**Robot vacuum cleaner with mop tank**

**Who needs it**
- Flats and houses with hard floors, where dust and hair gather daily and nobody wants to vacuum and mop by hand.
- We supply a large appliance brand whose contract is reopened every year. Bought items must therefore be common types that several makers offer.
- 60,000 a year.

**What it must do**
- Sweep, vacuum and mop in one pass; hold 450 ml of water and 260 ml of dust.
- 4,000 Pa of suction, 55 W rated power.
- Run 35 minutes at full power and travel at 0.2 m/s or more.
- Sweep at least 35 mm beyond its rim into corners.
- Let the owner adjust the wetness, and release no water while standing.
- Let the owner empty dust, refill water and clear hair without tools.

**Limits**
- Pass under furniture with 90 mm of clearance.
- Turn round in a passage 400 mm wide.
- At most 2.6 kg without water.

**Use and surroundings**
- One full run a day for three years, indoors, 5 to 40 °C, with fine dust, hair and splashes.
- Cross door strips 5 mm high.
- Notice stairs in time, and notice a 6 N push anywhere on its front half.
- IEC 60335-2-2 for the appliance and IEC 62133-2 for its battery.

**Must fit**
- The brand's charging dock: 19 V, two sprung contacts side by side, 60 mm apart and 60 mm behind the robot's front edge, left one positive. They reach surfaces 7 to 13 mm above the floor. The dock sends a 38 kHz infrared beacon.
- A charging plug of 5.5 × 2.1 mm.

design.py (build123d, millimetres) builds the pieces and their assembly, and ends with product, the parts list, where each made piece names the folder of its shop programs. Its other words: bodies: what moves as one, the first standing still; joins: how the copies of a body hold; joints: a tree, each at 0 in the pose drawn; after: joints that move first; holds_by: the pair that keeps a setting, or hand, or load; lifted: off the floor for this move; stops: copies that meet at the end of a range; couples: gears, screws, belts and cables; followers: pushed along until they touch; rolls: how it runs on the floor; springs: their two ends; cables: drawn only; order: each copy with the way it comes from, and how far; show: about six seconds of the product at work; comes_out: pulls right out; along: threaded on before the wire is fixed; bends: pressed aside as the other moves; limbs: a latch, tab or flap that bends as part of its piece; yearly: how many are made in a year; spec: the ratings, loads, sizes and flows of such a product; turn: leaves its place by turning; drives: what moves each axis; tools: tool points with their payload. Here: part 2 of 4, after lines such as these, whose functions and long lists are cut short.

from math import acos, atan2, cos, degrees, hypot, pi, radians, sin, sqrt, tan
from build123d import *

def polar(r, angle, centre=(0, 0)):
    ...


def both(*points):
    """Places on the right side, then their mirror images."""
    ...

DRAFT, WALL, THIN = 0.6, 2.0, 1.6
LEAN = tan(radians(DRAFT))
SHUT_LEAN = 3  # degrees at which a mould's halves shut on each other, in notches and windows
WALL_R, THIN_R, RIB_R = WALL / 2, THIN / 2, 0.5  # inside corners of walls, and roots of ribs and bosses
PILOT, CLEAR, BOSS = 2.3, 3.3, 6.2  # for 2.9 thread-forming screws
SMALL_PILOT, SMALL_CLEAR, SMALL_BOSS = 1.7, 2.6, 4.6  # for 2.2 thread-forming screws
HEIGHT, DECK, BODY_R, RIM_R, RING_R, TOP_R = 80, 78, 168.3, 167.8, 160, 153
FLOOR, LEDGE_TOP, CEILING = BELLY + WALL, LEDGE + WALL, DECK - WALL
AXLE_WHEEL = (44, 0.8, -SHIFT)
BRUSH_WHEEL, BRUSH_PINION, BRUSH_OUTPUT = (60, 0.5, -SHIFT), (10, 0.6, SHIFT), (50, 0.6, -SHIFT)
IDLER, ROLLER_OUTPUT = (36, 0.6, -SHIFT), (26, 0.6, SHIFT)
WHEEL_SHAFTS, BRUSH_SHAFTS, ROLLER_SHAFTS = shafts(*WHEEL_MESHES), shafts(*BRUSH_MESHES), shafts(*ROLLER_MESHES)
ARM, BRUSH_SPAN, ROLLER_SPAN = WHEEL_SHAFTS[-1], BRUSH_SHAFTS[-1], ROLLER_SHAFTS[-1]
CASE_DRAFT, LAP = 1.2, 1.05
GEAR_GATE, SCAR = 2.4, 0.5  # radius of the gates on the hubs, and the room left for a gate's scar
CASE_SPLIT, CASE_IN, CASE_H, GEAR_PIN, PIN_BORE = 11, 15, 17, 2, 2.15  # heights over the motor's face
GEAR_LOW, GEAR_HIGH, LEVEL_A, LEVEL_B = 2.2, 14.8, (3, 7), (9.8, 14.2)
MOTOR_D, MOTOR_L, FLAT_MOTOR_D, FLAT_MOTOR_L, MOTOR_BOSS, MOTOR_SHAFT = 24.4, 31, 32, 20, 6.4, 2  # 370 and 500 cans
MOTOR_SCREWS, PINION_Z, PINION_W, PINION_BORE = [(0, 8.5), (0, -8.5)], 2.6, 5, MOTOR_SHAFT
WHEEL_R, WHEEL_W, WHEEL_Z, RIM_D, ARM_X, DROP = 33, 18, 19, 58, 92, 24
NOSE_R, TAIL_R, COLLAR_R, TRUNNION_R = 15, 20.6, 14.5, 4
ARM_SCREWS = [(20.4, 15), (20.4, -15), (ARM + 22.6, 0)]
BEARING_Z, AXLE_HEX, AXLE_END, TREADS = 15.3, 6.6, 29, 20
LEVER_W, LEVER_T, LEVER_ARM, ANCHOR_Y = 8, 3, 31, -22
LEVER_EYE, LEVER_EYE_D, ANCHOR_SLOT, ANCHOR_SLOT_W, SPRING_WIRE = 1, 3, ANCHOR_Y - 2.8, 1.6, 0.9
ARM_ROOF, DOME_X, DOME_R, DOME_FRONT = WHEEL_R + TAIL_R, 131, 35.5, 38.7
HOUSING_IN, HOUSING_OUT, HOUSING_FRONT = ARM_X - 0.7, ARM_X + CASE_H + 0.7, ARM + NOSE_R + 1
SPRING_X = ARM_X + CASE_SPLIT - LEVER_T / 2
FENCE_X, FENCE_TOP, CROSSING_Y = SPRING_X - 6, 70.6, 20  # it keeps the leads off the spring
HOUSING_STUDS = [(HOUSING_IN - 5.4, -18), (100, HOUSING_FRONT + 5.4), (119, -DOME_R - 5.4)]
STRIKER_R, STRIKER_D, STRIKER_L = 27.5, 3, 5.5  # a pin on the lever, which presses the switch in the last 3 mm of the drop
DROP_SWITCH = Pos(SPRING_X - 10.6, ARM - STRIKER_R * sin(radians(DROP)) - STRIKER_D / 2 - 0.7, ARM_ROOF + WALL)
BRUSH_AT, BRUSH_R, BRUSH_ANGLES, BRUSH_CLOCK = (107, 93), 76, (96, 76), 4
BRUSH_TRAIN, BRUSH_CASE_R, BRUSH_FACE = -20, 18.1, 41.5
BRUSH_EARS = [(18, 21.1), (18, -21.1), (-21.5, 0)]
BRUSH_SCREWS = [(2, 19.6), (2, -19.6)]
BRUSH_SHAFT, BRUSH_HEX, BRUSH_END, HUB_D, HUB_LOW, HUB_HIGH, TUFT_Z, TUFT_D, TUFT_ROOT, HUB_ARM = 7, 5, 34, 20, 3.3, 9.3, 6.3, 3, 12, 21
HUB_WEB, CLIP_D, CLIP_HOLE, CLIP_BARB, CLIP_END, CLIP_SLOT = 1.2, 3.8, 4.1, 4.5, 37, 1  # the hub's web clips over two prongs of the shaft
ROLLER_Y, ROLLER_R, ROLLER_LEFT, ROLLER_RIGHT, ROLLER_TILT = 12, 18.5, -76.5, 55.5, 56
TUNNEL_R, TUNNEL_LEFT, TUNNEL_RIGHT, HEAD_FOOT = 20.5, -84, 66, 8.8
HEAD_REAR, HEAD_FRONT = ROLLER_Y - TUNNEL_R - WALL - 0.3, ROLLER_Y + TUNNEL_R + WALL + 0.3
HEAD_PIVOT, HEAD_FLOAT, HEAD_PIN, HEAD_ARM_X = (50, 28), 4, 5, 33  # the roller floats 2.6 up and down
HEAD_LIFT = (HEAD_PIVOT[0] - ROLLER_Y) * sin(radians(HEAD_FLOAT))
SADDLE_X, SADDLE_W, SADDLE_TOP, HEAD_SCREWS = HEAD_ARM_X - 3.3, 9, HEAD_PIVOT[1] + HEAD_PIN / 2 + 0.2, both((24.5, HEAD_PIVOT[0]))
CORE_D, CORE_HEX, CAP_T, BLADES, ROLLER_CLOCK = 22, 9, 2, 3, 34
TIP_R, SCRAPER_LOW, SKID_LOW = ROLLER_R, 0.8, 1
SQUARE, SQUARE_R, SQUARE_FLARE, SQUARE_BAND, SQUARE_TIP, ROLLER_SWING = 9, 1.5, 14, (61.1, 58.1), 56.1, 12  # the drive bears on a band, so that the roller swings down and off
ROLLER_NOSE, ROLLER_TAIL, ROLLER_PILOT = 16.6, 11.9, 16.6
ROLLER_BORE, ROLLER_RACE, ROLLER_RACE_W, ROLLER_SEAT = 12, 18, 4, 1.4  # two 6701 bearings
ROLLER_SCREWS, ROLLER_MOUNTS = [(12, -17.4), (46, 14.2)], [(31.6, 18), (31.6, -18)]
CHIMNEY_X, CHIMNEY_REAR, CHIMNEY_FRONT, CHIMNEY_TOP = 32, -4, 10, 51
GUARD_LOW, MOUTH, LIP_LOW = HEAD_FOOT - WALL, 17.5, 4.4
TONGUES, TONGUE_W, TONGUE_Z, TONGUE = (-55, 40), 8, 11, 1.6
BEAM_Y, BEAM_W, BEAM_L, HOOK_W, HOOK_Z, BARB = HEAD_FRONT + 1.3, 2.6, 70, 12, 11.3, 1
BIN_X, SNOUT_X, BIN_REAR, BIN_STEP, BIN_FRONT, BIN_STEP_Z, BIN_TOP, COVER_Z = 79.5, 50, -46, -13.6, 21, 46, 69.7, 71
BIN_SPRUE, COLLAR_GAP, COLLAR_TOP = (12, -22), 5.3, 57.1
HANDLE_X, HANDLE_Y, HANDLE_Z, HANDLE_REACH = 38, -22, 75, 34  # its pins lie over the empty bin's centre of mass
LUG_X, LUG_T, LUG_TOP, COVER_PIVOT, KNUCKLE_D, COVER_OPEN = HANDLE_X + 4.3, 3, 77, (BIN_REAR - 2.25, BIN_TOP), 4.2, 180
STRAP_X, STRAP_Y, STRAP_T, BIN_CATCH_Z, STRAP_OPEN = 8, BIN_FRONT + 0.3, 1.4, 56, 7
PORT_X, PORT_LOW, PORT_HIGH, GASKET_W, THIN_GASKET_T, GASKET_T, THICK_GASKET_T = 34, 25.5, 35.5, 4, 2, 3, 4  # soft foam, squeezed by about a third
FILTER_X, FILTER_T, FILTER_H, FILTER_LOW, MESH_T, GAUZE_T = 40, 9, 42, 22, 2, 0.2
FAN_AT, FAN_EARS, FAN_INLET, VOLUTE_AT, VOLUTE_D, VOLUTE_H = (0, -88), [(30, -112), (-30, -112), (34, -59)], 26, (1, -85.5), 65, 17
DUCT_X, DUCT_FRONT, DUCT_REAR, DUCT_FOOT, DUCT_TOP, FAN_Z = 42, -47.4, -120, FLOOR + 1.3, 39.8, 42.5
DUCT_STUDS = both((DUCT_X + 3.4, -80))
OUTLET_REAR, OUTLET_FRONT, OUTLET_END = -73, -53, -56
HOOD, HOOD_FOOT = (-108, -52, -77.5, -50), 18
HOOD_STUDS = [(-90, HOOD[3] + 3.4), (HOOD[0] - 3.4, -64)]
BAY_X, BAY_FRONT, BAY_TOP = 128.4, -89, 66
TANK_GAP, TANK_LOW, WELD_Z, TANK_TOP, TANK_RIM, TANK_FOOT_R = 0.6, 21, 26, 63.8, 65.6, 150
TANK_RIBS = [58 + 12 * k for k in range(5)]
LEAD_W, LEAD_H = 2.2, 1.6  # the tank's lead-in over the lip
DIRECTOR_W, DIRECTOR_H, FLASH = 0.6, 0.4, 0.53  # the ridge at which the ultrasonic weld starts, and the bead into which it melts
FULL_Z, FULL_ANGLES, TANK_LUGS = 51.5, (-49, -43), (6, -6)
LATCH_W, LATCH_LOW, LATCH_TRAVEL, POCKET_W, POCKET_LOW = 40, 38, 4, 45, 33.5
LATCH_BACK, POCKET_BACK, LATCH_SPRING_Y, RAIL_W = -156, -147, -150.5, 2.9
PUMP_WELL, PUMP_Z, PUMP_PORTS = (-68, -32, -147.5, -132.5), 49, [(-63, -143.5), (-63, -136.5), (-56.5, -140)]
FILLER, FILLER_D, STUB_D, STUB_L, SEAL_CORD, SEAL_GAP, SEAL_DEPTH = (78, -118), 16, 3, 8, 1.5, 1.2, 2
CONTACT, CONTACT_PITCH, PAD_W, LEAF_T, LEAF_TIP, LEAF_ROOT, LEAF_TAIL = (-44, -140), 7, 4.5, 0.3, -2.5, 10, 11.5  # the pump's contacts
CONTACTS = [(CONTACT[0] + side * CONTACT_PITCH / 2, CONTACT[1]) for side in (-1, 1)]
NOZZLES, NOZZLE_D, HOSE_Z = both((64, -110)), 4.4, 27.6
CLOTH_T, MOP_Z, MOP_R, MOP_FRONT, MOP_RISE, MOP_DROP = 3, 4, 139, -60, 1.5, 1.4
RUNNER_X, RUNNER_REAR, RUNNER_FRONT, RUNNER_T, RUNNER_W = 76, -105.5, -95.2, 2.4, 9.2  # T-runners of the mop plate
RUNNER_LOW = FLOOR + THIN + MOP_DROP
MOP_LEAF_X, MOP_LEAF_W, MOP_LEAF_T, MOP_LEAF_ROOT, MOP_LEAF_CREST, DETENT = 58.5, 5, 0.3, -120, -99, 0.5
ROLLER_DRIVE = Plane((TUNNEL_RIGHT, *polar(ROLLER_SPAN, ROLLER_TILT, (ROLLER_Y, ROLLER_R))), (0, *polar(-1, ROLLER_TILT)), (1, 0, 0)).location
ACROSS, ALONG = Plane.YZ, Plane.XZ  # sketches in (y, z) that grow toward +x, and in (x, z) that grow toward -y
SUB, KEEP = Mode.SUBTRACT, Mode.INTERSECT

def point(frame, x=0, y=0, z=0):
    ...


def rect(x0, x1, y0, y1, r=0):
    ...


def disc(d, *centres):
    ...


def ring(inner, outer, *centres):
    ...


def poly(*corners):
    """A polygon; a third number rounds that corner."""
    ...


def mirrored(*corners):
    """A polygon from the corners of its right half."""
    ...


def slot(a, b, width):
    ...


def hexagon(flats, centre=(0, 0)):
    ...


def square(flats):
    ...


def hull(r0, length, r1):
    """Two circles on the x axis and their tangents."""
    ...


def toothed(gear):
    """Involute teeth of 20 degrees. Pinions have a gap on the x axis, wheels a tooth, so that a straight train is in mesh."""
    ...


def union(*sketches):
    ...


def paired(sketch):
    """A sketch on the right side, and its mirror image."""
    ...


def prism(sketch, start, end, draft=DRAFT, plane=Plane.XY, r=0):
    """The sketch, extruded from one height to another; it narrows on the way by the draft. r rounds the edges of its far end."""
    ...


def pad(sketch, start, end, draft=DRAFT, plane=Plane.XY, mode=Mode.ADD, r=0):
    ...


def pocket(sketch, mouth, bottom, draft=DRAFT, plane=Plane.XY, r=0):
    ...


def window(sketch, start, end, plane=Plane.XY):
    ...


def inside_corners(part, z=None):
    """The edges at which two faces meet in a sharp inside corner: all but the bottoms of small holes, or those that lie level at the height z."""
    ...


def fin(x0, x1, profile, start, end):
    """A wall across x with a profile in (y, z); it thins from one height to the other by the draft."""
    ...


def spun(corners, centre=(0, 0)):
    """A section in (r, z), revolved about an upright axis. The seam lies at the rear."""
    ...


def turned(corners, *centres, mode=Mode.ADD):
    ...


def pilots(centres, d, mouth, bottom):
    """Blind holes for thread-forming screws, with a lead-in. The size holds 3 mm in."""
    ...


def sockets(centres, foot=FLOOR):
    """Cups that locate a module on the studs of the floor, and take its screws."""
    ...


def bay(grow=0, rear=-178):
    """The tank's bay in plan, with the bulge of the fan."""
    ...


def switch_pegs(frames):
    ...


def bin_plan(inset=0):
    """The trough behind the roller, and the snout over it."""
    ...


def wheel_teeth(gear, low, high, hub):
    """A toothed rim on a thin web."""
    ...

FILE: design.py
def make_axle_gear():
    """Output gear and axle in one. The 8 mm seat takes a 688 bearing."""
    with BuildPart() as gear:
        wheel_teeth(AXLE_WHEEL, LEVEL_A[0], LEVEL_B[0] - 0.8, 10.4)
        turned([(0, 0.3), (3.7, 0.3), (4, 0.6), (4, GEAR_LOW), (5, GEAR_LOW), (5, LEVEL_A[0]), (5.1, 8), (5, BEARING_Z), (4.02, BEARING_Z), (4.02, BEARING_Z + 2.9), (3.88, AXLE_END - 7), (0, AXLE_END - 7)])
        pad(hexagon(AXLE_HEX), AXLE_END - 7, AXLE_END, CASE_DRAFT)
        pocket(disc(4.8), 0, AXLE_END - 10.5)
        pilots([(0, 0)], PILOT, AXLE_END, AXLE_END - 9)
    return gear.part


def make_brush_shaft():
    """Output gear and shaft of a side brush in one. Its end is split into two barbed prongs, which hold the hub."""
    with BuildPart() as gear:
        wheel_teeth(BRUSH_OUTPUT, *LEVEL_B, 9.6)
        turned([(0, 0.4), (1.4, 0.4), (1.6, 0.6), (1.6, GEAR_LOW), (2, GEAR_LOW), (2.1, LEVEL_B[0]), (4.6, LEVEL_B[0]), (4.6, GEAR_HIGH), (BRUSH_SHAFT / 2, GEAR_HIGH), (BRUSH_SHAFT / 2, CASE_H + 2), (BRUSH_SHAFT / 2 - 0.2, BRUSH_END - 4), (0, BRUSH_END - 4)])
        pad(hexagon(BRUSH_HEX), BRUSH_END - 4, BRUSH_END)
        r, barb, catch = CLIP_D / 2, CLIP_BARB / 2, BRUSH_END + HUB_WEB - 0.1
        turned([(0, BRUSH_END - 1), (r, BRUSH_END - 1), (r, catch), (barb, catch + barb - r), (barb, catch + 0.7), (r - 0.2, CLIP_END), (0, CLIP_END)])
        pocket(disc(PILOT + 0.15), CLIP_END, BRUSH_END - 22)
        pocket(rect(-5, 5, -CLIP_SLOT / 2, CLIP_SLOT / 2), CLIP_END, BRUSH_END - 10)
    return gear.part


def make_idler_gear():
    with BuildPart() as gear:
        wheel_teeth(IDLER, *LEVEL_B, 6.6)
        pad(disc(6.2), LEVEL_B[0] + 1, GEAR_HIGH, 0)
        pad(disc(3.8), LEVEL_B[0], GEAR_LOW, 0)
        window(disc(PIN_BORE), GEAR_LOW, GEAR_HIGH)
    return gear.part


def make_roller_gear():
    """Its journal takes two 6701 bearings; the square drives the roller."""
    r, shoulder = ROLLER_BORE / 2 + 0.02, ROLLER_SEAT + 2 * ROLLER_RACE_W
    band, tip = SQUARE_BAND[1] - TUNNEL_RIGHT, SQUARE_TIP - TUNNEL_RIGHT
    with BuildPart() as gear:
        pad(toothed(ROLLER_OUTPUT), *LEVEL_B, 0)
        turned([(0, -1.2), (r - 0.25, -1.2), (r, ROLLER_SEAT + 1), (r, shoulder), (r + 0.6, shoulder), (r + 0.6, LEVEL_B[1]), (r - 0.5, LEVEL_B[1]), (r - 0.5, GEAR_HIGH), (0, GEAR_HIGH)])
        pad(square(SQUARE), band, -1.2, -DRAFT)
        pad(square(SQUARE), band, tip, SQUARE_FLARE)
        pocket(disc(ROLLER_BORE - 3.6), GEAR_HIGH, ROLLER_SEAT, CASE_DRAFT)
        pocket(disc(SQUARE - 4), ROLLER_SEAT, tip + WALL, CASE_DRAFT)
    return gear.part


def scar_grooves(pins):
    """They leave a small thrust face round each gear pin."""
    return ring(2 * GEAR_GATE - 1.6, 2 * GEAR_GATE + 2.2, *((x, 0) for x in pins))


def case_body(outline, ears, pins):
    """The half of a gear case that carries the motor. outline(inset) gives its shape."""
    pad(outline(0), CASE_SPLIT, 0, CASE_DRAFT, r=THIN)
    pad(disc(SMALL_BOSS + 0.8, *ears), CASE_SPLIT, 0, CASE_DRAFT)
    pocket(outline(THIN) - disc(SMALL_BOSS + 0.6, *ears), CASE_SPLIT, WALL, CASE_DRAFT, r=THIN_R)
    window(disc(GEAR_PIN, *((x, 0) for x in pins)) + disc(MOTOR_BOSS + 0.1) + disc(3.2, *MOTOR_SCREWS), 0, WALL)
    window(scar_grooves(pins), WALL, WALL - SCAR)
    pocket(outline(LAP) - disc(SMALL_BOSS + 1.2, *ears), CASE_SPLIT, CASE_SPLIT - 1.2, 3)  # lap against dust
    pilots(ears, SMALL_PILOT, CASE_SPLIT, 4)


def cover_body(outline, ears, pins):
    pad(outline(0) + disc(SMALL_BOSS + 2.4, *ears), CASE_SPLIT, CASE_H, CASE_DRAFT)
    pad(outline(LAP + 0.08) - disc(SMALL_BOSS + 1.4, *ears), CASE_SPLIT, CASE_SPLIT - 1, 3)
    pocket(outline(2 * LAP + 0.1) - disc(SMALL_BOSS + 3.6, *ears), CASE_SPLIT - 1, CASE_IN, CASE_DRAFT)
    window(disc(GEAR_PIN + 0.05, *((x, 0) for x in pins)), CASE_IN, CASE_H - 0.9)
    window(scar_grooves(pins), CASE_IN, CASE_IN + SCAR)
    pocket(disc(GEAR_PIN + 0.6, *((x, 0) for x in pins)), CASE_IN, CASE_IN + 0.3, 45)  # leads the pins in
    pocket(disc(4.7, *ears), CASE_H, CASE_SPLIT + THIN, CASE_DRAFT)
    window(disc(SMALL_CLEAR, *ears), CASE_SPLIT, CASE_SPLIT + THIN)


def arm_outline(inset):
    return hull(NOSE_R + 0.1 - inset, ARM, TAIL_R - inset)


def wheel_case(side):
    """The suspension arm. It swings on the collar round its motor; the spring pulls on its lever."""
    with BuildPart() as case:
        case_body(arm_outline, ARM_SCREWS, WHEEL_SHAFTS[:2])
        pad(ring(MOTOR_D + 0.4, 2 * COLLAR_R) - disc(GEAR_PIN + 0.4, (WHEEL_SHAFTS[0], 0)), THIN_R, -3)
        window(disc(8.2, (ARM, 0)), 0, WALL)
        lever = rect(-LEVER_W / 2, LEVER_W / 2, 0, LEVER_ARM + 3) - arm_outline(0.5) - disc(LEVER_EYE_D, (LEVER_EYE, LEVER_ARM))
        pad(lever, CASE_SPLIT, CASE_SPLIT - LEVER_T, 0)
        pad(disc(STRIKER_D, (0, STRIKER_R)), CASE_SPLIT - LEVER_T, CASE_SPLIT - LEVER_T - STRIKER_L)
        if side > 0:
            mirror(about=Plane.XZ, mode=Mode.REPLACE)
    return case.part


def make_right_wheel_case():
    return wheel_case(1)


def make_left_wheel_case():
    return wheel_case(-1)


def make_wheel_cover():
    with BuildPart() as cover:
        cover_body(arm_outline, ARM_SCREWS, WHEEL_SHAFTS[:2])
        pad(disc(2 * TRUNNION_R), CASE_H, CASE_H + 3, 0)
        pocket(disc(4.4), CASE_IN, CASE_H + 1.4)
        pad(disc(20, (ARM, 0)), CASE_H, BEARING_Z + 6.4, CASE_DRAFT)
        turned([(0, CASE_IN), (8.2, CASE_IN), (7.97, BEARING_Z + 2.1), (7.97, BEARING_Z + 5), (0, BEARING_Z + 5)], (ARM, 0), mode=SUB)  # seat of the 688 bearing, which the axle's shoulder and this lip keep in
        window(disc(13, (ARM, 0)), BEARING_Z + 5, BEARING_Z + 7)
    return cover.part


def make_wheel_hub():
    rim, outer = RIM_D / 2, WHEEL_Z + WHEEL_W
    with BuildPart() as hub:
        turned([(0, AXLE_END), (rim - 1.8, AXLE_END), (rim - 1.6, WHEEL_Z), (rim - 0.1, WHEEL_Z), (rim, AXLE_END), (rim - 0.1, outer), (rim - 1.6, outer), (rim - 1.8, AXLE_END + WALL), (0, AXLE_END + WALL)])
        pad(disc(11.4), AXLE_END, AXLE_END - 6.5)
        pad(ring(8, 11), AXLE_END + WALL, outer - 1.5)
        fillet(inside_corners(hub.part), WALL_R)
        pad(union(*(Rot(0, 0, 60 * k) * rect(5, rim - 1, -0.6, 0.6) for k in range(6))), AXLE_END + WALL, outer - 2)
        fillet(inside_corners(hub.part, AXLE_END + WALL), RIB_R)
        pad(union(*(Rot(0, 0, 60 * k) * rect(rim - 1, rim + 0.9, -1, 1) for k in range(6))), AXLE_END - 1.5, AXLE_END + 1.5, 0)  # keys in the tyre
        pocket(hexagon(AXLE_HEX + 0.1), AXLE_END - 7, AXLE_END, CASE_DRAFT)
        window(disc(CLEAR), AXLE_END, AXLE_END + WALL)
    return hub.part


def make_tyre():
    middle = WHEEL_Z + WHEEL_W / 2
    with BuildPart() as tyre:
        turned([(RIM_D / 2 - 0.6, WHEEL_Z), (WHEEL_R, WHEEL_Z, 1), (WHEEL_R, WHEEL_Z + WHEEL_W, 1), (RIM_D / 2 - 0.6, WHEEL_Z + WHEEL_W)])
        for start, phase in ((WHEEL_Z, 0.25), (WHEEL_Z + WHEEL_W, 0.75)):
            pocket(union(*(Rot(0, 0, (k + phase) * 360 / TREADS) * rect(WHEEL_R - 1.6, WHEEL_R + 1, -1.5, 1.5) for k in range(TREADS))), start, middle)
        pocket(union(*(Rot(0, 0, 60 * k) * rect(RIM_D / 2 - 1, RIM_D / 2 + 1.1, -1.15, 1.15) for k in range(6))), WHEEL_Z + WHEEL_W, AXLE_END - 1.5)
    return tyre.part


def bearing_notch(radius):
    """In (y, z). Its sides lean, so that the core which forms it shuts without galling."""
    r, foot = radius + 0.15, FLOOR - 1
    reach = r / cos(radians(SHUT_LEAN)) + (WHEEL_R - foot) * tan(radians(SHUT_LEAN))
    front, rear = (polar(r, angle, (ARM, WHEEL_R)) for angle in (SHUT_LEAN, 180 - SHUT_LEAN))
    with BuildSketch() as sketch:
        with BuildLine():
            ThreePointArc(front, (ARM, WHEEL_R + r), rear)
            Polyline(rear, (ARM - reach, foot), (ARM + reach, foot), front)
        make_face()
    return sketch.sketch


def wheel_housing(side):
    """Its notches close the bearings of the arm; its roof and the end of the lever's slot are the arm's stops."""
    roof = ARM_ROOF + WALL
    slot_end = ARM - LEVER_W / 2 / cos(radians(DROP)) - (TAIL_R + WALL) * tan(radians(DROP))

    def hood(grow):
        arm = prism(rect(HOUSING_IN - grow, HOUSING_OUT + grow, -27.5 - grow, HOUSING_FRONT + grow, 1.6 + grow), FLOOR, ARM_ROOF + grow, r=WALL_R + grow)
        r, front = DOME_R + grow, DOME_FRONT + grow
        lean = (WHEEL_R + r - FLOOR) * LEAN
        arch = poly((-r, FLOOR), (front, FLOOR), (front - lean, WHEEL_R + r, r - 6), (lean - r, WHEEL_R + r, r - 6))
        dome = fin(HOUSING_OUT - 2 - grow, DOME_X + grow, arch, FLOOR, HEIGHT)
        for end, radius in ((0, WALL_R), (-1, 4.5)):
            dome = dome.fillet(radius + grow, dome.faces().sort_by(Axis.X)[end].edges().sort_by(Axis.Z)[1:])
        return [*arm, dome]

    with BuildPart() as housing:
        add(hood(WALL))
        fillet(inside_corners(housing.part), WALL_R)
        x, y = switch_pegs([DROP_SWITCH])[1]
        pad(rect(x - 1.8, HOUSING_IN + WALL, y - 1.6, y + 1.6), FLOOR, roof)  # carries the switch
        pad(rect(FENCE_X - 0.9, FENCE_X + 0.9, ANCHOR_Y, CROSSING_Y + 8), roof, CEILING - 0.5)
        fillet(inside_corners(housing.part, roof), RIB_R)
        pad(rect(SPRING_X - 1.2, SPRING_X + 1.2, ANCHOR_Y - 6, ANCHOR_Y), roof - WALL, WHEEL_R + LEVER_ARM + 3)
        sockets(HOUSING_STUDS)
        add(hood(0), mode=SUB)
        for x, radius in ((HOUSING_IN - WALL / 2, COLLAR_R), (HOUSING_OUT + WALL / 2, TRUNNION_R)):
            window(bearing_notch(radius), x - 2 * WALL, x + 2 * WALL, ACROSS)
        window(rect(SPRING_X - 2.2, SPRING_X + 2.2, slot_end, ARM + LEVER_W / 2 + 0.5) + rect(SPRING_X - STRIKER_L - 2.2, SPRING_X, ARM - 2.2, ARM + 2.2), ARM_ROOF, roof)
        window(slot((ANCHOR_SLOT, WHEEL_R + LEVER_ARM), (ANCHOR_SLOT, HEIGHT), ANCHOR_SLOT_W), SPRING_X - 2, SPRING_X + 2, ACROSS)
        pad(disc(1.9, *switch_pegs([DROP_SWITCH])), roof, roof + 5, 0)
        pocket(rect(FENCE_X - 2, FENCE_X + 2, CROSSING_Y - 4, CROSSING_Y + 4) + rect(FENCE_X - 2, FENCE_X + 2, ANCHOR_Y - 1, CROSSING_Y - 8), CEILING, FENCE_TOP)
        if side < 0:
            mirror(about=Plane.YZ, mode=Mode.REPLACE)
    return housing.part


def make_right_wheel_housing():
    return wheel_housing(1)


def make_left_wheel_housing():
    return wheel_housing(-1)


def brush_outline(inset):
    return slot((0, 0), (BRUSH_SPAN, 0), 2 * (BRUSH_CASE_R - inset))


def brush_ears():
    return (disc(7.4, *BRUSH_EARS) + [slot(ear, (ear[0] * 0.8, ear[1] * 0.8), 7) for ear in BRUSH_EARS]) - brush_outline(0.6)


def make_brush_case():
    with BuildPart() as case:
        case_body(brush_outline, BRUSH_SCREWS, BRUSH_SHAFTS[:1])
        window(disc(3.4, (BRUSH_SPAN, 0)), 0, WALL)
        pad(brush_ears() - disc(CLEAR, *BRUSH_EARS), CASE_SPLIT, CASE_SPLIT - THIN, 0)
    return case.part


def make_brush_cover():
    with BuildPart() as cover:
        cover_body(brush_outline, BRUSH_SCREWS, BRUSH_SHAFTS[:1])
        pad(disc(BRUSH_SHAFT + 4.2, (BRUSH_SPAN, 0)), CASE_H, CASE_H + 2.5, CASE_DRAFT)  # pilots in the chassis
        pocket(disc(BRUSH_SHAFT + 0.45, (BRUSH_SPAN, 0)), CASE_IN, CASE_H + 2.5, CASE_DRAFT)
        pad(brush_ears() - disc(CLEAR, *BRUSH_EARS), CASE_SPLIT, CASE_SPLIT + WALL, 0)
    return cover.part


def tuft_roots():
    return [Rot(0, 0, 120 * k) * solid for k in range(3) for solid in prism(disc(TUFT_D, (0, TUFT_Z)), TUFT_ROOT, HUB_ARM, 0, ACROSS)]


def make_brush_hub():
    seat = BRUSH_FACE - BRUSH_END
    with BuildPart() as hub:
        turned([(0, HUB_LOW), (HUB_D / 2 - 4, HUB_LOW), (HUB_D / 2, TUFT_Z - 1), (HUB_D / 2, TUFT_Z), (HUB_D / 2 - 0.1, HUB_HIGH), (0, HUB_HIGH)])
        add([Rot(0, 0, 120 * k) * solid for k in range(3) for solid in prism(disc(TUFT_D + 2.8, (0, TUFT_Z)), HUB_D / 2 - 2, HUB_ARM, 0, ACROSS)])
        pocket(ring(9, HUB_D - 3.6), HUB_HIGH, TUFT_Z - 0.8)
        pad(disc(9), HUB_HIGH, seat + 4)
        pocket(Rot(0, 0, BRUSH_CLOCK) * hexagon(BRUSH_HEX + 0.1), seat + 4, seat)
        window(disc(6.2), HUB_LOW, seat - HUB_WEB)
        window(disc(CLIP_HOLE), seat - HUB_WEB, seat)
        add(tuft_roots(), mode=SUB)
    return hub.part


def make_tuft():
    """A bundle of nylon bristles that fans out and sinks to the floor."""
    neck, strands = HUB_ARM + 4, 7
    with BuildPart() as tuft:
        pad(disc(TUFT_D, (0, TUFT_Z)), TUFT_ROOT, neck + 1, 0, ACROSS)
        for k in range(strands):
            spread = 2 * k / (strands - 1) - 1
            root = ACROSS.offset(neck) * rect(spread - 0.45, spread + 0.45, TUFT_Z - 0.8 + 0.03 * k, TUFT_Z + 0.6 + 0.03 * k)
            end = ACROSS.offset(BRUSH_R - abs(spread) - k % 2) * rect(6 * spread - 0.85, 6 * spread + 0.85, 0.03 * k, 1.3 + 0.03 * k)
            loft([root.face(), end.face()], ruled=True)
    return tuft.part


# ---- Cleaning head
def roller_outline(inset):
    return hull(ROLLER_NOSE - inset, ROLLER_SPAN, ROLLER_TAIL - inset)


def make_roller_case():
    at, r, top = (ROLLER_SPAN, 0), ROLLER_RACE / 2, ROLLER_SEAT + 2 * ROLLER_RACE_W
    with BuildPart() as case:
        case_body(roller_outline, ROLLER_SCREWS, ROLLER_SHAFTS[:2])
        pad(union(*(slot(ear, (ear[0], ear[1] * 0.6), 6) for ear in ROLLER_MOUNTS)) - roller_outline(WALL) - disc(SMALL_CLEAR, *ROLLER_MOUNTS), WALL, 0, 0)
        pad(disc(ROLLER_PILOT, at), 0, -WALL, 0)  # pilots in the tunnel's end
        # seat of the two 6701 bearings
        pad((disc(ROLLER_RACE + 3.4, at) + rect(ROLLER_SPAN - 6, ROLLER_SPAN + 15, -15, 15)) & roller_outline(0.8), WALL, top, CASE_DRAFT)
        turned([(0, -WALL), (r - 1.9, -WALL), (r - 1.9, ROLLER_SEAT), (r - 0.03, ROLLER_SEAT), (r - 0.03, top - 0.4), (r + 0.3, top), (0, top)], at, mode=SUB)
    return case.part


def make_roller_cover():
    with BuildPart() as cover:
        cover_body(roller_outline, ROLLER_SCREWS, ROLLER_SHAFTS[:2])
    return cover.part


def chimney(grow=0):
    return rect(-CHIMNEY_X - grow, CHIMNEY_X + grow, CHIMNEY_REAR - grow, CHIMNEY_FRONT + grow, 3 + grow)


ROLLER_PILOTS = [point(ROLLER_DRIVE, *ear)[1:] for ear in ROLLER_MOUNTS]
ARM_LOW, STOP_LUG_Z = FLOOR + 4, FLOOR + HEAD_LIFT + 0.05


def guard_tongues(grow=0):
    return union(*(rect(x - TONGUE_W / 2 - grow, x + TONGUE_W / 2 + grow, TONGUE_Z - grow / 2, TONGUE_Z + 1.4 + 3 * grow) for x in TONGUES))

def make_roller_housing():
    """It hangs on two trunnions ahead of the roller, and lies on the floor by its weight."""
    def tunnel(r, left, right):
        arch = disc(2 * r, (ROLLER_Y, ROLLER_R)) - rect(-50, 50, -10, ROLLER_R) + poly((ROLLER_Y - r, ROLLER_R), (ROLLER_Y + r, ROLLER_R), (ROLLER_Y + r + 0.3, HEAD_FOOT), (ROLLER_Y - r - 0.3, HEAD_FOOT))
        return (prism(arch, -100, 100, 0, ACROSS)[0] & prism(rect(left, right, -30, 50), HEAD_FOOT, 50)[0]).solid()

    (y, z), crown = HEAD_PIVOT, ROLLER_R + TUNNEL_R
    with BuildPart() as housing:
        add(tunnel(TUNNEL_R + WALL, TUNNEL_LEFT, TUNNEL_RIGHT + 2))
        pad(chimney(2.05), ROLLER_R + 8, CHIMNEY_TOP)
        fillet(inside_corners(housing.part), THIN_R)
        chamfer(housing.faces().sort_by(Axis.Z)[-1].edges(), 0.7)  # leads it into the bin's wiper
        for u, v in ROLLER_PILOTS:
            pad(rect(TUNNEL_RIGHT - 7, TUNNEL_RIGHT + 2, u - 2.3 - (v < 30), u + 2.3), HEAD_FOOT if v < 30 else 30, v + 2.2)
            if v < 30:
                pocket(rect(TUNNEL_RIGHT - 5.5, TUNNEL_RIGHT - 1.5, HEAD_FRONT, u + 0.9), HEAD_FOOT, v - 2.4)
        window(rect(TUNNEL_RIGHT, 80, -30, 50), HEAD_FOOT, 50)
        # arms and trunnions
        arm = poly((ROLLER_Y, ARM_LOW), (y + 4.2, ARM_LOW), (y + 4, z + 4, 3.5), (ROLLER_Y, z + 8))
        for side in (1, -1):
            add(fin(*sorted((side * HEAD_ARM_X, side * (HEAD_ARM_X + 2.6))), arm, ARM_LOW, z + 8))
            pad(disc(HEAD_PIN, HEAD_PIVOT), side * (HEAD_ARM_X + 1), side * (SADDLE_X - 0.3), 0, ACROSS)
        # stops: two pegs that meet the bin's well, and a lug that meets the floor
        pad(disc(3, *both((SNOUT_X + 1.8, ROLLER_Y))), crown + 1, BIN_STEP_Z + 1 - HEAD_LIFT - 0.1)
        pad(rect(TUNNEL_LEFT - 4, TUNNEL_LEFT + 1, ROLLER_Y, ROLLER_Y + 10), STOP_LUG_Z, STOP_LUG_Z + 2.4, 0)
        room = tunnel(TUNNEL_R, TUNNEL_LEFT + WALL, TUNNEL_RIGHT - WALL)
        add(room.fillet(WALL_R, [edge for edge in room.edges().filter_by(Axis.X, reverse=True) if edge.center().Z > HEAD_FOOT + 1]), mode=SUB)
        pocket(chimney(0.3), ROLLER_R + 4, CHIMNEY_TOP + 1)
        # pocket of the roller's bearing block
        cheeks = rect(TUNNEL_LEFT + 1, ROLLER_LEFT - 1, ROLLER_Y - 8.8, ROLLER_Y + 8.8) - rect(TUNNEL_LEFT, 0, ROLLER_Y - 7, ROLLER_Y + 7)
        pad(cheeks, crown - 0.8, HEAD_FOOT)
        pad(rect(TUNNEL_LEFT + 1, ROLLER_LEFT - 1, ROLLER_Y - 0.7, ROLLER_Y + 0.7), crown + 0.5, ROLLER_R + 7.15)
        window(disc(ROLLER_PILOT + 0.2, (ROLLER_Y, ROLLER_R)), TUNNEL_RIGHT - 3, TUNNEL_RIGHT, ACROSS)
        window(disc(SMALL_PILOT, *ROLLER_PILOTS), TUNNEL_RIGHT - 5.6, TUNNEL_RIGHT, ACROSS)
        # windows for the guard's tongues, and the ledge for its hook
        window(guard_tongues(0.2), -HEAD_REAR - 3, -HEAD_REAR, ALONG)
        pad(rect(-HOOK_W / 2, HOOK_W / 2, HEAD_FRONT - 1, BEAM_Y - 0.1), HEAD_FOOT, HOOK_Z, 0)
    return housing.part


def make_head_clamp():
    """It closes a saddle of the head. Drawn about its screw, with lips that straddle the saddle."""
    reach = SADDLE_X + 3 - HEAD_SCREWS[0][0]
    with BuildPart() as clamp:
        pad(rect(-4, reach, -SADDLE_W / 2 - THIN, SADDLE_W / 2 + THIN, 1) - disc(CLEAR), 0, WALL, 0)
        pad(rect(reach - 4, reach - 1, -SADDLE_W / 2 - THIN, SADDLE_W / 2 + THIN) - rect(0, reach, -SADDLE_W / 2 - 0.15, SADDLE_W / 2 + 0.15), 0, -WALL, 3)
    return clamp.part


def dovetail(grow=0):
    return poly((7.5 - grow, -2 - grow), (7.5 - grow, 2 + grow), (9.6, 1 + grow), (CORE_D / 2 + 0.5, 1 + grow), (CORE_D / 2 + 0.5, -1 - grow), (9.6, -1 - grow))


CORE_FROM, CORE_TO = ROLLER_LEFT + CAP_T, ROLLER_RIGHT - CAP_T


def core_section():
    return disc(CORE_D) - hexagon(CORE_HEX) - [Rot(0, 0, 180 / BLADES * k + 30) * dovetail(0.05) for k in range(2 * BLADES)]


def blade_section():
    return dovetail() + poly((CORE_D / 2, -0.8), (TIP_R, -0.4), (TIP_R, 0.4), (CORE_D / 2, 0.8))


def make_roller_core():
    with BuildPart() as core:
        pad(core_section(), CORE_FROM, CORE_TO, 0)
    return core.part


def make_roller_blade():
    with BuildPart() as blade:
        pad(blade_section(), CORE_FROM, CORE_TO, 0)
    return blade.part


def make_bristle_strip():
    with BuildPart() as strip:
        pad(dovetail(), CORE_FROM, CORE_TO, 0)
        tufts = [Pos(0, CORE_FROM + 3.2 + 5.8 * k) * poly((CORE_D / 2, -1.2), (TIP_R, -2.4), (TIP_R, 2.4), (CORE_D / 2, 1.2)) for k in range(22)]
        pad(union(*tufts), -0.9, 0.9, 0, ALONG)
    return strip.part


def roller_cap(face, way):
    """A disc on a hexagon plug, pressed into the core."""
    pad(disc(CORE_D + 5), face, face + way * CAP_T, 0)
    pad(hexagon(CORE_HEX + 0.06), face + way * CAP_T, face + way * (CAP_T + 3), 0)
    pad(hexagon(CORE_HEX), face + way * (CAP_T + 3), face + way * 10)


def make_drive_cap():
    socket, end = Rot(0, 0, -ROLLER_CLOCK) * square(SQUARE + 0.45), SQUARE_BAND[0] + 1.1
    with BuildPart() as cap:
        roller_cap(ROLLER_RIGHT, -1)
        pad(disc(15.4), ROLLER_RIGHT, end)
        pocket(socket, SQUARE_BAND[0], SQUARE_TIP - 0.9)
        pocket(socket, SQUARE_BAND[0], end, -SQUARE_FLARE)
        pocket(disc(5), SQUARE_TIP, ROLLER_RIGHT - 8)
    return cap.part


def make_idle_cap():
    with BuildPart() as cap:
        roller_cap(ROLLER_LEFT, 1)
        window(disc(2.94), ROLLER_LEFT, ROLLER_LEFT + 7)
    return cap.part


BLOCK_FROM, BLOCK_TO = TUNNEL_LEFT + WALL + 0.3, ROLLER_LEFT - 0.3


def make_bearing_block():
    with BuildPart() as block:
        outline = rect(-6.9, 6.9, HEAD_FOOT - ROLLER_R, 7, 1.5)
        pad(outline, BLOCK_FROM, BLOCK_TO)
        pocket(rect(-5.4, 5.4, HEAD_FOOT - ROLLER_R + 1.5, 5.5, 1) - disc(6.4), BLOCK_TO, BLOCK_FROM + THIN)
        window(disc(3.15), BLOCK_FROM, BLOCK_TO)
    return block.part


SCRAPER_Y, SCRAPER_T, MOUTH_RIGHT = ROLLER_Y - MOUTH - 1.5, 1, TUNNEL_RIGHT - 2.4


def make_roller_guard():
    """It slides on two skids. Two tongues hook in behind; a finger pulls the sprung beam's tab forward to free the hook."""
    wall, lip, edge = HEAD_REAR + WALL + 0.2, ROLLER_Y + MOUTH, BEAM_Y + BEAM_W
    with BuildPart() as guard:
        pad(rect(TUNNEL_LEFT, TUNNEL_RIGHT - 0.3, HEAD_REAR, edge, 1) + rect(-HOOK_W / 2, HOOK_W / 2, 0, edge + 5, 1), HEAD_FOOT, GUARD_LOW, 3)
        pocket(rect(ROLLER_LEFT - 0.5, MOUTH_RIGHT, ROLLER_Y - MOUTH, lip, 1) + slot(*both((BEAM_L / 2 - 0.8, BEAM_Y - 0.8)), 1.6), HEAD_FOOT, GUARD_LOW, -2)
        # the walls of the mouth: the scraper's rib, the front lip with its ramps, and the skids
        pad(rect(TUNNEL_LEFT + 1, MOUTH_RIGHT + 1, SCRAPER_Y - THIN, SCRAPER_Y) + rect(TUNNEL_LEFT + 1, MOUTH_RIGHT + 1, lip + 0.1, lip + THIN), GUARD_LOW, LIP_LOW)
        ramp = poly((lip + 1, GUARD_LOW), (lip + 1, LIP_LOW), (lip + THIN, LIP_LOW), (edge - 0.5, GUARD_LOW))
        for x in (-62, -42, 42):
            pad(ramp, x - 0.7, x + 0.7, 0, ACROSS)
        skid = poly((HEAD_REAR + 0.3, GUARD_LOW), (SCRAPER_Y - 1, SKID_LOW, 2), (ROLLER_Y, SKID_LOW, 12), (edge - 0.5, GUARD_LOW))
        add([fin(x, x + 1.8, skid, GUARD_LOW, -1) for x in (TUNNEL_LEFT + 0.2, MOUTH_RIGHT + 0.1)])
        # tongues, and ribs inside the front wall that keep them home
        tongue = poly((wall, HEAD_FOOT), (wall - 0.05, TONGUE_Z), (wall - 0.2 - TONGUE, TONGUE_Z), (wall - 0.2 - TONGUE, TONGUE_Z + 1), (wall, TONGUE_Z + 1.4), (wall + 1.4, TONGUE_Z + 1.4), (wall + 1.5, HEAD_FOOT))
        for x in TONGUES:
            pocket(rect(x - TONGUE_W / 2, x + TONGUE_W / 2, HEAD_REAR - 1, wall), HEAD_FOOT, GUARD_LOW, -2)
            pad(tongue, x - TONGUE_W / 2, x + TONGUE_W / 2, 0, ACROSS)
            pad(rect(x - TONGUE_W / 2, x + TONGUE_W / 2, HEAD_FRONT - WALL - 1.7, HEAD_FRONT - WALL - 0.2), HEAD_FOOT, HEAD_FOOT + 1.6, 8)
        # hook and finger tab
        low = HOOK_Z + 0.1
        pad(poly((BEAM_Y, HEAD_FOOT), (BEAM_Y - 0.05, low), (BEAM_Y - 0.1 - BARB, low), (BEAM_Y - 0.1 - BARB, low + 0.5), (BEAM_Y + 0.3, low + 2.8), (BEAM_Y + 1.5, low + 2.8), (BEAM_Y + 1.8, HEAD_FOOT)), 0.5 - HOOK_W / 2, HOOK_W / 2 - 0.5, 0, ACROSS)
        pad(poly((edge + 1.5, GUARD_LOW), (edge + 1.6, LIP_LOW), (edge + 2.6, LIP_LOW), (edge + 4.8, GUARD_LOW)), 1 - HOOK_W / 2, HOOK_W / 2 - 1, 0, ACROSS)
    return guard.part


def scraper_outline():
    return rect(TUNNEL_LEFT + 2.2, MOUTH_RIGHT - 0.1, SCRAPER_LOW, GUARD_LOW, 0.5)


def sheet(outline, thickness):
    with BuildPart() as cut:
        pad(outline, 0, thickness, 0)
    return cut.part


def make_scraper():
    return sheet(scraper_outline(), SCRAPER_T)


# ---- Bin and air path
def trough_plan(inset=0):
    return rect(-BIN_X + inset, BIN_X - inset, BIN_REAR + inset, BIN_STEP - inset, 5 - inset)


def port(grow=0):
    return rect(-PORT_X - grow, PORT_X + grow, PORT_LOW - grow, PORT_HIGH + grow, 2 + grow)


BIN_FLOOR, FILTER_Y, RAIL_T = FLOOR + THIN, BIN_REAR + THIN + (BIN_TOP - FILTER_LOW) * LEAN + 2, 0.4
FILTER_SEAT = Pos(0, FILTER_Y, FILTER_LOW) * Rot(DRAFT, 0, 0) * ALONG.location  # it leans with the bin's wall


def make_bin():
    """It holds 165 ml below its inlet and 260 ml in all. The head's chimney rises and sinks in its collar."""
    y, z = COVER_PIVOT
    with BuildPart() as tub:
        pad(trough_plan(), BIN_TOP, FLOOR)
        chamfer(tub.faces().sort_by(Axis.Z)[0].edges(), 1.2)  # leads it past the outlet gasket
        pad(rect(0.5 - SNOUT_X, SNOUT_X - 0.5, BIN_STEP - 2, BIN_STEP + 2), BIN_STEP_Z + THIN, BIN_STEP_Z)  # the snout's root
        fillet(inside_corners(tub.part, BIN_STEP_Z), THIN_R)
        pad(bin_plan(), BIN_TOP, BIN_STEP_Z)
        pocket(trough_plan(THIN), BIN_TOP, BIN_FLOOR, r=THIN_R)
        pocket(bin_plan(THIN), BIN_TOP, BIN_STEP_Z + THIN, r=THIN_R)
        pad(chimney(COLLAR_GAP + THIN), BIN_STEP_Z + THIN, COLLAR_TOP, r=THIN_R)
        fillet(inside_corners(tub.part, BIN_STEP_Z + THIN), THIN_R)
        pocket(chimney(COLLAR_GAP), BIN_STEP_Z, COLLAR_TOP - THIN, r=THIN_R)
        window(chimney(), COLLAR_TOP - THIN, COLLAR_TOP)
        # guides of the filter and the mesh, and the ribs on which they stand
        far = FILTER_Y + FILTER_T + MESH_T + RAIL_T - (FILTER_LOW - BIN_FLOOR) * LEAN + 0.05
        guide = poly((FILTER_X + 0.3, BIN_REAR + 0.9), (FILTER_X + 2.6, BIN_REAR + 0.9), (FILTER_X + 2.6, far + 2.3), (FILTER_X - 3.4, far + 2.3), (FILTER_X - 3.4, far), (FILTER_X + 0.3, far))
        pad(paired(guide), BIN_FLOOR, FILTER_LOW + FILTER_H - 1)
        pad(paired(rect(24.4, 25.6, BIN_REAR + 1.2, far - 1)), BIN_FLOOR, FILTER_LOW - 0.1)
        fillet([edge for edge in inside_corners(tub.part) if edge.center().Y < far + 3], RIB_R - 0.1)
        window(port(), -BIN_REAR - 3, -BIN_REAR + 1, ALONG)
        # knuckles of the cover's hinges, and the ribs under which its strap catches
        knuckle = disc(KNUCKLE_D, COVER_PIVOT) + poly((y, z), polar(KNUCKLE_D / 2, 235, COVER_PIVOT), (BIN_REAR + 0.5, z - 4.5), (BIN_REAR + 0.5, z))
        for side in (1, -1):
            pad(knuckle - disc(PIN_BORE, COVER_PIVOT), side * (LUG_X - LUG_T - 0.3), side * (LUG_X - 0.3), 0, ACROSS)
        pad(paired(rect(2, 3.6, BIN_FRONT - 1, STRAP_Y + 1.5)), BIN_TOP, BIN_CATCH_Z)
    return tub.part


def strap_loop():
    return rect(3 - STRAP_X, STRAP_X - 3, BIN_CATCH_Z - 0.1, COVER_Z)


def make_bin_cover():
    """Hinged at the rear. A finger lifts the strap's tab off the bin's ribs, with 7 N."""
    (y, z), top, r = COVER_PIVOT, COVER_Z + THIN, KNUCKLE_D / 2
    outer, low = STRAP_Y + STRAP_T, BIN_CATCH_Z - 2.5
    with BuildPart() as cover:
        pad(bin_plan() + rect(-STRAP_X, STRAP_X, 0, outer), COVER_Z, top, 0)
        pad(bin_plan(GASKET_W + 0.2) - bin_plan(GASKET_W + 1.4), COVER_Z, COVER_Z - 2.5, 0)
        fillet(inside_corners(cover.part, COVER_Z), RIB_R - 0.1)
        pad(paired(rect(24.2, 25.8, BIN_REAR + GASKET_W + 0.5, FILTER_Y + FILTER_T + MESH_T)), COVER_Z, FILTER_LOW + FILTER_H + 0.3)  # they keep filter and mesh down
        # a frame of ribs leads the handle's pull to the hinges and the strap
        x = LUG_X + LUG_T
        pad(rect(0.2 - x, x - 0.2, BIN_REAR + 1, BIN_FRONT - 2) - rect(1.5 - x, x - 1.5, BIN_REAR - 1, BIN_FRONT - 3.3), top, LUG_TOP)
        fillet(inside_corners(cover.part, top), RIB_R)
        ear = disc(KNUCKLE_D, COVER_PIVOT) + poly((y - r, z), (y + r, z), (y + r, COVER_Z), (BIN_REAR + 2, COVER_Z), (BIN_REAR + 2, LUG_TOP), (y - r + 0.1, LUG_TOP))
        lug = disc(5, (HANDLE_Y, HANDLE_Z)) + rect(HANDLE_Y - 2.5, HANDLE_Y + 2.5, top - 0.5, HANDLE_Z)
        for side in (1, -1):
            pad(ear + lug, side * LUG_X, side * x, 0, ACROSS)
        window(disc(GEAR_PIN, COVER_PIVOT, (HANDLE_Y, HANDLE_Z)), -x, x, ACROSS)
        strap = poly((STRAP_Y, COVER_Z), (STRAP_Y + 0.15, low), (outer + 1.8, low - 3.6), (outer + 2.8, low - 2.8), (outer + 0.1, low + 0.5), (outer, COVER_Z))
        add(prism(strap, -20, 20, 0, ACROSS)[0] & prism(rect(-STRAP_X, STRAP_X, 0, 40), COVER_Z, low - 4)[0])
        window(strap_loop(), -STRAP_Y + 0.2, -outer - 1, ALONG)
    return cover.part


def make_cover_gasket():
    return sheet(bin_plan() - bin_plan(GASKET_W - 0.2), THIN_GASKET_T)


def make_bin_handle():
    """A bail about its pins."""
    with BuildPart() as handle:
        bow = lambda x, reach, r: poly((-x, 0), (-x, reach, r), (x, reach, r), (x, 0))
        for end in (2.2, -2.4):
            pad(bow(HANDLE_X + 4, HANDLE_REACH, 22) - bow(HANDLE_X, HANDLE_REACH - 6, 18), 0, end, 0)
        for side in (1, -1):
            pad(disc(4.4), side * HANDLE_X, side * (HANDLE_X + 4), 0, ACROSS)
        window(disc(PIN_BORE), -60, 60, ACROSS)
    return handle.part


def flap_outline():
    return rect(-CHIMNEY_X - 3, CHIMNEY_X + 3, CHIMNEY_REAR - 2.5, CHIMNEY_FRONT + 6, 4)


FLAP_T, FLAP_ROOT, FLAP_OPEN = 0.5, CHIMNEY_FRONT + 1, 45  # glued ahead of its root; the air lifts the rest


def make_inlet_flap():
    return sheet(flap_outline(), FLAP_T)


def outlet_gasket_outline():
    return port(GASKET_W) - port()


def make_inlet_gasket():
    """A wiper, glued by its rim under the bin. The chimney slides in it, and bends its free lip aside."""
    return sheet(chimney(COLLAR_GAP + 3.2) - chimney(1.6), FLAP_T)


def make_outlet_gasket():
    return sheet(outlet_gasket_outline(), GASKET_T)


def make_filter_gasket():
    return sheet(rect(-FILTER_X, FILTER_X, 0, FILTER_H) - rect(-FILTER_X + 3.2, FILTER_X - 3.2, 3.2, FILTER_H - 3.2, 1), GASKET_T)


def make_filter():
    """A pleated HEPA pack in its frame."""
    with BuildPart() as pack:
        pad(rect(-FILTER_X, FILTER_X, 0, FILTER_H) - rect(-FILTER_X + 3, FILTER_X - 3, 3, FILTER_H - 3), 0, FILTER_T, 0)
        pleats = [Pos(-35 + 3.5 * k, 0) * poly((-1.2 * (-1) ** k - 0.25, 1), (-1.2 * (-1) ** k + 0.25, 1), (1.2 * (-1) ** k + 0.25, FILTER_T - 1), (1.2 * (-1) ** k - 0.25, FILTER_T - 1)) for k in range(21)]
        pad(union(*pleats), -3, 3 - FILTER_H, 0, ALONG)
    return pack.part


def make_mesh():
    """It carries the gauze. Its two rails wedge the filter against its gasket, so that both stay in when the bin is tipped."""
    with BuildPart() as frame:
        pad(rect(-FILTER_X, FILTER_X, 0, FILTER_H) + rect(-8, 8, 0, FILTER_H + 4, 2), 0, MESH_T, 0)
        window(union(*(rect(x - 5.2, x + 5.2, y - 5.2, y + 5.2, 1) for x in range(-30, 31, 12) for y in (9, 21, 33))), 0, MESH_T)
        rail = poly((0, 0), (2, -RAIL_T - 4 * LEAN), (FILTER_H, -RAIL_T - 2 * FILTER_H * LEAN), (FILTER_H, 0))
        for side in (1, -1):
            pad(rail, side * (FILTER_X - 2.6), side * FILTER_X, 0, ACROSS)
    return frame.part


def make_gauze():
    holes = [rect(x - 1.6, x + 1.6, y - 1.6, y + 1.6) for x in range(-32, 33, 4) for y in range(5, 38, 4)]
    return sheet(rect(3.6 - FILTER_X, FILTER_X - 3.6, 1, FILTER_H - 1) - holes, GAUZE_T)


def duct_plan(inset=0):
    front, rear = max(3 - inset, 1.5), 13 - inset
    return mirrored((DUCT_X - inset, DUCT_FRONT - inset, front), (DUCT_X - inset, DUCT_REAR + inset, rear))


def make_duct_gasket():
    return sheet(duct_plan(-0.2) - duct_plan(GASKET_W), THIN_GASKET_T)


def make_fan_duct():
    with BuildPart() as duct:
        pad(duct_plan(), DUCT_FOOT, DUCT_TOP)
        sockets(DUCT_STUDS, DUCT_FOOT)
        pocket(duct_plan(WALL), DUCT_FOOT, DUCT_TOP - WALL, r=WALL_R)
        pad(disc(BOSS - 0.4, *FAN_EARS), DUCT_TOP - 1, FAN_Z, 0)
        pad(disc(BOSS - 0.4, *FAN_EARS), DUCT_TOP - 1, DUCT_TOP - 7)
        pilots(FAN_EARS, PILOT, FAN_Z, DUCT_TOP - 5.8)
        window(disc(FAN_INLET, FAN_AT), DUCT_TOP - WALL, DUCT_TOP)
        window(port(), -DUCT_FRONT - 1, -DUCT_FRONT + 4, ALONG)
    return duct.part


def fan_mat_outline():
    return disc(FAN_INLET + 26) - disc(FAN_INLET)


def make_fan_mat():
    return sheet(fan_mat_outline(), THICK_GASKET_T)


def make_fan():
    """Volute and stator of a brushless blower, drawn at its place in the robot."""
    top = FAN_Z + VOLUTE_H
    with BuildPart() as fan:
        pad(disc(VOLUTE_D, VOLUTE_AT) + rect(OUTLET_END, VOLUTE_AT[0], OUTLET_REAR, OUTLET_FRONT), FAN_Z, top, 0)
        pad(union(*(slot(ear, VOLUTE_AT, 8) for ear in FAN_EARS)) - disc(CLEAR, *FAN_EARS), FAN_Z, FAN_Z + WALL, 0)
        window(disc(VOLUTE_D - 3, VOLUTE_AT) + rect(OUTLET_END - 1, VOLUTE_AT[0], OUTLET_REAR + 1.5, OUTLET_FRONT - 1.5), FAN_Z + 1.5, top - 1.5)
        window(disc(FAN_INLET - 2, FAN_AT), FAN_Z, FAN_Z + 2)
        turned([(0, top), (22, top), (22, top + 3), (15, top + 4), (15, top + 9, 1.5), (0, top + 9)], FAN_AT)
        window(disc(3.1, FAN_AT), top - 2, top + 7)
    return fan.part


def make_impeller():
    low, high = FAN_Z + 3, FAN_Z + VOLUTE_H - 4.5
    with BuildPart() as impeller:
        pad(ring(FAN_INLET - 2, 54), low, low + 1, 0)
        pad(disc(54), high, high + 1.5, 0)
        pad(union(*(Rot(0, 0, 40 * k) * slot((13.5, 0), polar(26, 42), 1) for k in range(9))), low + 1, high, 0)
        pad(disc(3), high, FAN_Z + VOLUTE_H + 6.9, 0)
    return impeller.part


def hood_mouth():
    return rect(OUTLET_REAR - 0.2, OUTLET_FRONT + 0.2, FAN_Z - 0.2, FAN_Z + VOLUTE_H + 0.2)


def make_exhaust_hood():
    """It spreads the fan's air into the shell, which it leaves slowly by the vents under both sides."""
    top = FAN_Z + VOLUTE_H + 0.4 + THIN_R
    with BuildPart() as hood:
        pad(rect(*HOOD, 3), HOOD_FOOT, top + THIN, r=THIN_R + THIN)
        sockets(HOOD_STUDS, HOOD_FOOT)
        pocket(rect(HOOD[0] + THIN, HOOD[1] - THIN, HOOD[2] + THIN, HOOD[3] - THIN, 1.4), HOOD_FOOT, top, r=THIN_R)
        window(hood_mouth(), HOOD[1] - 4, HOOD[1] + 1, ACROSS)
    return hood.part


# ---- Tank
def tank_plan(inset=0):
    with BuildSketch() as sketch:
        add(bay(-TANK_GAP - inset) & disc(2 * (BODY_R - inset)))
        fillet([v for v in sketch.vertices() if hypot(v.X, v.Y) > BODY_R - inset - 0.01 and abs(v.X) > BAY_X - 5], 5 - inset)
    return sketch.sketch


def latch_pocket(grow=0):
    return rect(-POCKET_W / 2 - grow, POCKET_W / 2 + grow, -175, POCKET_BACK + grow)


def pump_well(grow=0):
    return rect(PUMP_WELL[0] - grow, PUMP_WELL[1] + grow, PUMP_WELL[2] - grow, PUMP_WELL[3] + grow, 2 + grow)


def make_tank_body():
    """With its base it holds 450 ml."""
    r = BODY_R - (FULL_Z - WELD_Z) * LEAN
    with BuildPart() as body:
        pad(tank_plan(), WELD_Z, TANK_TOP)
        dry = prism(rect(-POCKET_W / 2 - 4.2, POCKET_W / 2 + 4.2, -175, POCKET_BACK + WALL, THIN + THIN_R), TANK_TOP, POCKET_LOW - WALL, r=THIN) + prism(pump_well(THIN), TANK_TOP, PUMP_Z - THIN, r=THIN)
        add(prism(tank_plan(THIN), WELD_Z, TANK_TOP - THIN)[0] - dry, mode=SUB)
        fillet(inside_corners(body.part), THIN_R)
        pad(ring(2 * BODY_R - 4, 2 * BODY_R - 0.9) & bay(-2.4), TANK_TOP, TANK_RIM, 0)
        pocket(tank_plan(THIN + 0.08 - FLASH), WELD_Z, WELD_Z + FLASH, 45)  # leads the base in, and traps the flash
        add(prism(latch_pocket(), TANK_RIM, POCKET_LOW)[0] & prism(rect(0.3 - POCKET_W / 2, POCKET_W / 2 - 0.3, POCKET_LOW, 90, 4) + rect(-40, 40, POCKET_LOW + 4, 90), 0, 180, 0, ALONG)[0], mode=SUB)
        pocket(rect(-POCKET_W / 2 - 2.4, POCKET_W / 2 + 2.4, LATCH_BACK + 1 - RAIL_W / 2, LATCH_BACK + 1 + RAIL_W / 2), TANK_RIM, POCKET_LOW + 1)  # the latch's rails
        pad(disc(3.6, (0, LATCH_SPRING_Y)), POCKET_LOW, POCKET_LOW + 3, 0)
        # the pump's well, with a gland for the O-ring on each stub
        pocket(pump_well(), TANK_TOP, PUMP_Z, r=0.3)
        pad(disc(STUB_D + 2 * SEAL_GAP + 3, *PUMP_PORTS), PUMP_Z, PUMP_Z - SEAL_DEPTH - 1.4, 0)
        window(disc(STUB_D + 2 * SEAL_GAP, *PUMP_PORTS), PUMP_Z, PUMP_Z - SEAL_DEPTH)
        pocket(disc(STUB_D + 2 * SEAL_GAP + 0.5, *PUMP_PORTS), PUMP_Z, PUMP_Z - 0.3, 45)
        window(disc(STUB_D + 0.3, *PUMP_PORTS), PUMP_Z - STUB_L, PUMP_Z)
        window(disc(FILLER_D, FILLER), TANK_TOP - THIN, TANK_TOP)
        # the line to which it is filled
        window(ring(2 * r - 0.4, 2 * r + 2) & poly((0, 0), *(polar(200, a) for a in FULL_ANGLES)), FULL_Z - 0.4, FULL_Z + 0.4)
    return body.part


def runner(grow=0, drop=0, rise=0):
    """The T-section of the mop plate's two runners, or of their channels, in (x, z)."""
    head, web = RUNNER_W / 2 + 1.6 * grow, RUNNER_T / 2 + grow
    return paired(rect(RUNNER_X - head, RUNNER_X + head, RUNNER_LOW - drop, RUNNER_LOW + THIN + rise) + rect(RUNNER_X - web, RUNNER_X + web, MOP_Z + THIN, RUNNER_LOW))


def channels(front):
    return prism(runner(0.3, MOP_DROP, MOP_RISE), -RUNNER_REAR + 0.2, -front, 0, ALONG)


def make_tank_base(welded=True):
    """Its ledge is moulded with an energy director, which the weld melts into a bead at the foot of the tongue."""
    def dish(lift):
        return [(0, FLOOR + lift), (TANK_FOOT_R - lift / 4, FLOOR + lift), (BODY_R + 1, TANK_LOW + 0.5 + lift * 1.1), (BODY_R + 1, 40), (0, 40)]

    with BuildPart() as base:
        pad(tank_plan(), WELD_Z, FLOOR)
        turned(dish(0), mode=KEEP)
        lead_in = prism(bay(-TANK_GAP - LEAD_W - 0.15, -200), FLOOR, FLOOR + LEAD_H + 0.2, -degrees(atan2(LEAD_W, LEAD_H)))
        add(prism(rect(-175, 175, -175, 0), FLOOR, FLOOR + LEAD_H + 0.2, 0)[0] - lead_in, mode=SUB)
        pad(tank_plan(THIN + 0.1), WELD_Z, WELD_Z + 2, 0)  # tongue that guides the weld
        if welded:
            pad(tank_plan(THIN + 0.1 - FLASH), WELD_Z, WELD_Z + FLASH + 0.1, 45)
        else:
            pad(tank_plan(0.25) - tank_plan(0.25 + DIRECTOR_W), WELD_Z, WELD_Z + DIRECTOR_H, 32)
        add(prism(tank_plan(THIN + 1.5), WELD_Z + 2, FLOOR)[0] & spun(dish(WALL)), mode=SUB)
        ribs = paired(union(*(rect(x - 0.85, x + 0.85, -175, 0) for x in TANK_RIBS))) & tank_plan(2)
        ribs -= ring(2 * TANK_FOOT_R - 20, 2 * TANK_FOOT_R - 2)  # the water runs through here
        ribs -= paired(rect(TANK_RIBS[-1] - 1, TANK_RIBS[-1] + 1, BAY_FRONT - 9, 0))
        lugs = union(*(rect(x - 0.8, x + 0.8, -175, 7 - BODY_R) for x in TANK_LUGS)) & tank_plan(2)
        add([(rib & spun(dish(1))).solid() for rib in prism(ribs, FLOOR + 1, WELD_Z - 1.5)])
        pad(paired(rect(*TANK_RIBS[1:3], RUNNER_REAR - 2, BAY_FRONT - 2.5)), FLOOR + WALL, RUNNER_LOW + 2 * THIN + MOP_RISE)  # roofs over the runners' channels
        pad(disc(NOZZLE_D + 0.5, *NOZZLES), FLOOR + 1, HOSE_Z - 5.5)
        fillet([edge for edge in inside_corners(base.part) if edge.center().Z < WELD_Z - 1], RIB_R)
        add([(lug & spun(dish(1))).solid() for lug in prism(lugs, FLOOR + 1, WELD_Z + 2)])
        # nozzles
        pad(disc(NOZZLE_D, *NOZZLES), HOSE_Z - 5.5, HOSE_Z - 2.5, 0)
        pad(disc(NOZZLE_D + 0.3, *NOZZLES), FLOOR, FLOOR - 3, 0)
        pocket(disc(2.5, *NOZZLES), FLOOR - 3, WELD_Z, 0.5)
        # channels for the mop plate's runners, and notches in which its springs click
        add(channels(BAY_FRONT), mode=SUB)
        for x in (MOP_LEAF_X, -MOP_LEAF_X):
            window(disc(6, (MOP_LEAF_CREST, FLOOR + DETENT - 3)), x - MOP_LEAF_W / 2 - 0.6, x + MOP_LEAF_W / 2 + 0.6, ACROSS)
    return base.part


def contact_outline(width, grow=0, front=6.5):
    return rect(-width / 2 - grow, width / 2 + grow, -6.5 - grow, front + grow)


def make_tank_cover():
    """It shuts the pump's well and keeps the latch in.."""
    with BuildPart() as cover:
        outline = rect(PUMP_WELL[0] - 3, POCKET_W / 2 + 7, LATCH_BACK - 5, PUMP_WELL[3] + 2.5, 2) & disc(2 * BODY_R - 6)
        pad(outline - rect(-LATCH_W / 2 - 0.4, LATCH_W / 2 + 0.4, -175, POCKET_BACK + 0.3) - [Pos(*at) * contact_outline(PAD_W, 0.05) for at in CONTACTS], TANK_TOP, TANK_RIM, 0)
    return cover.part
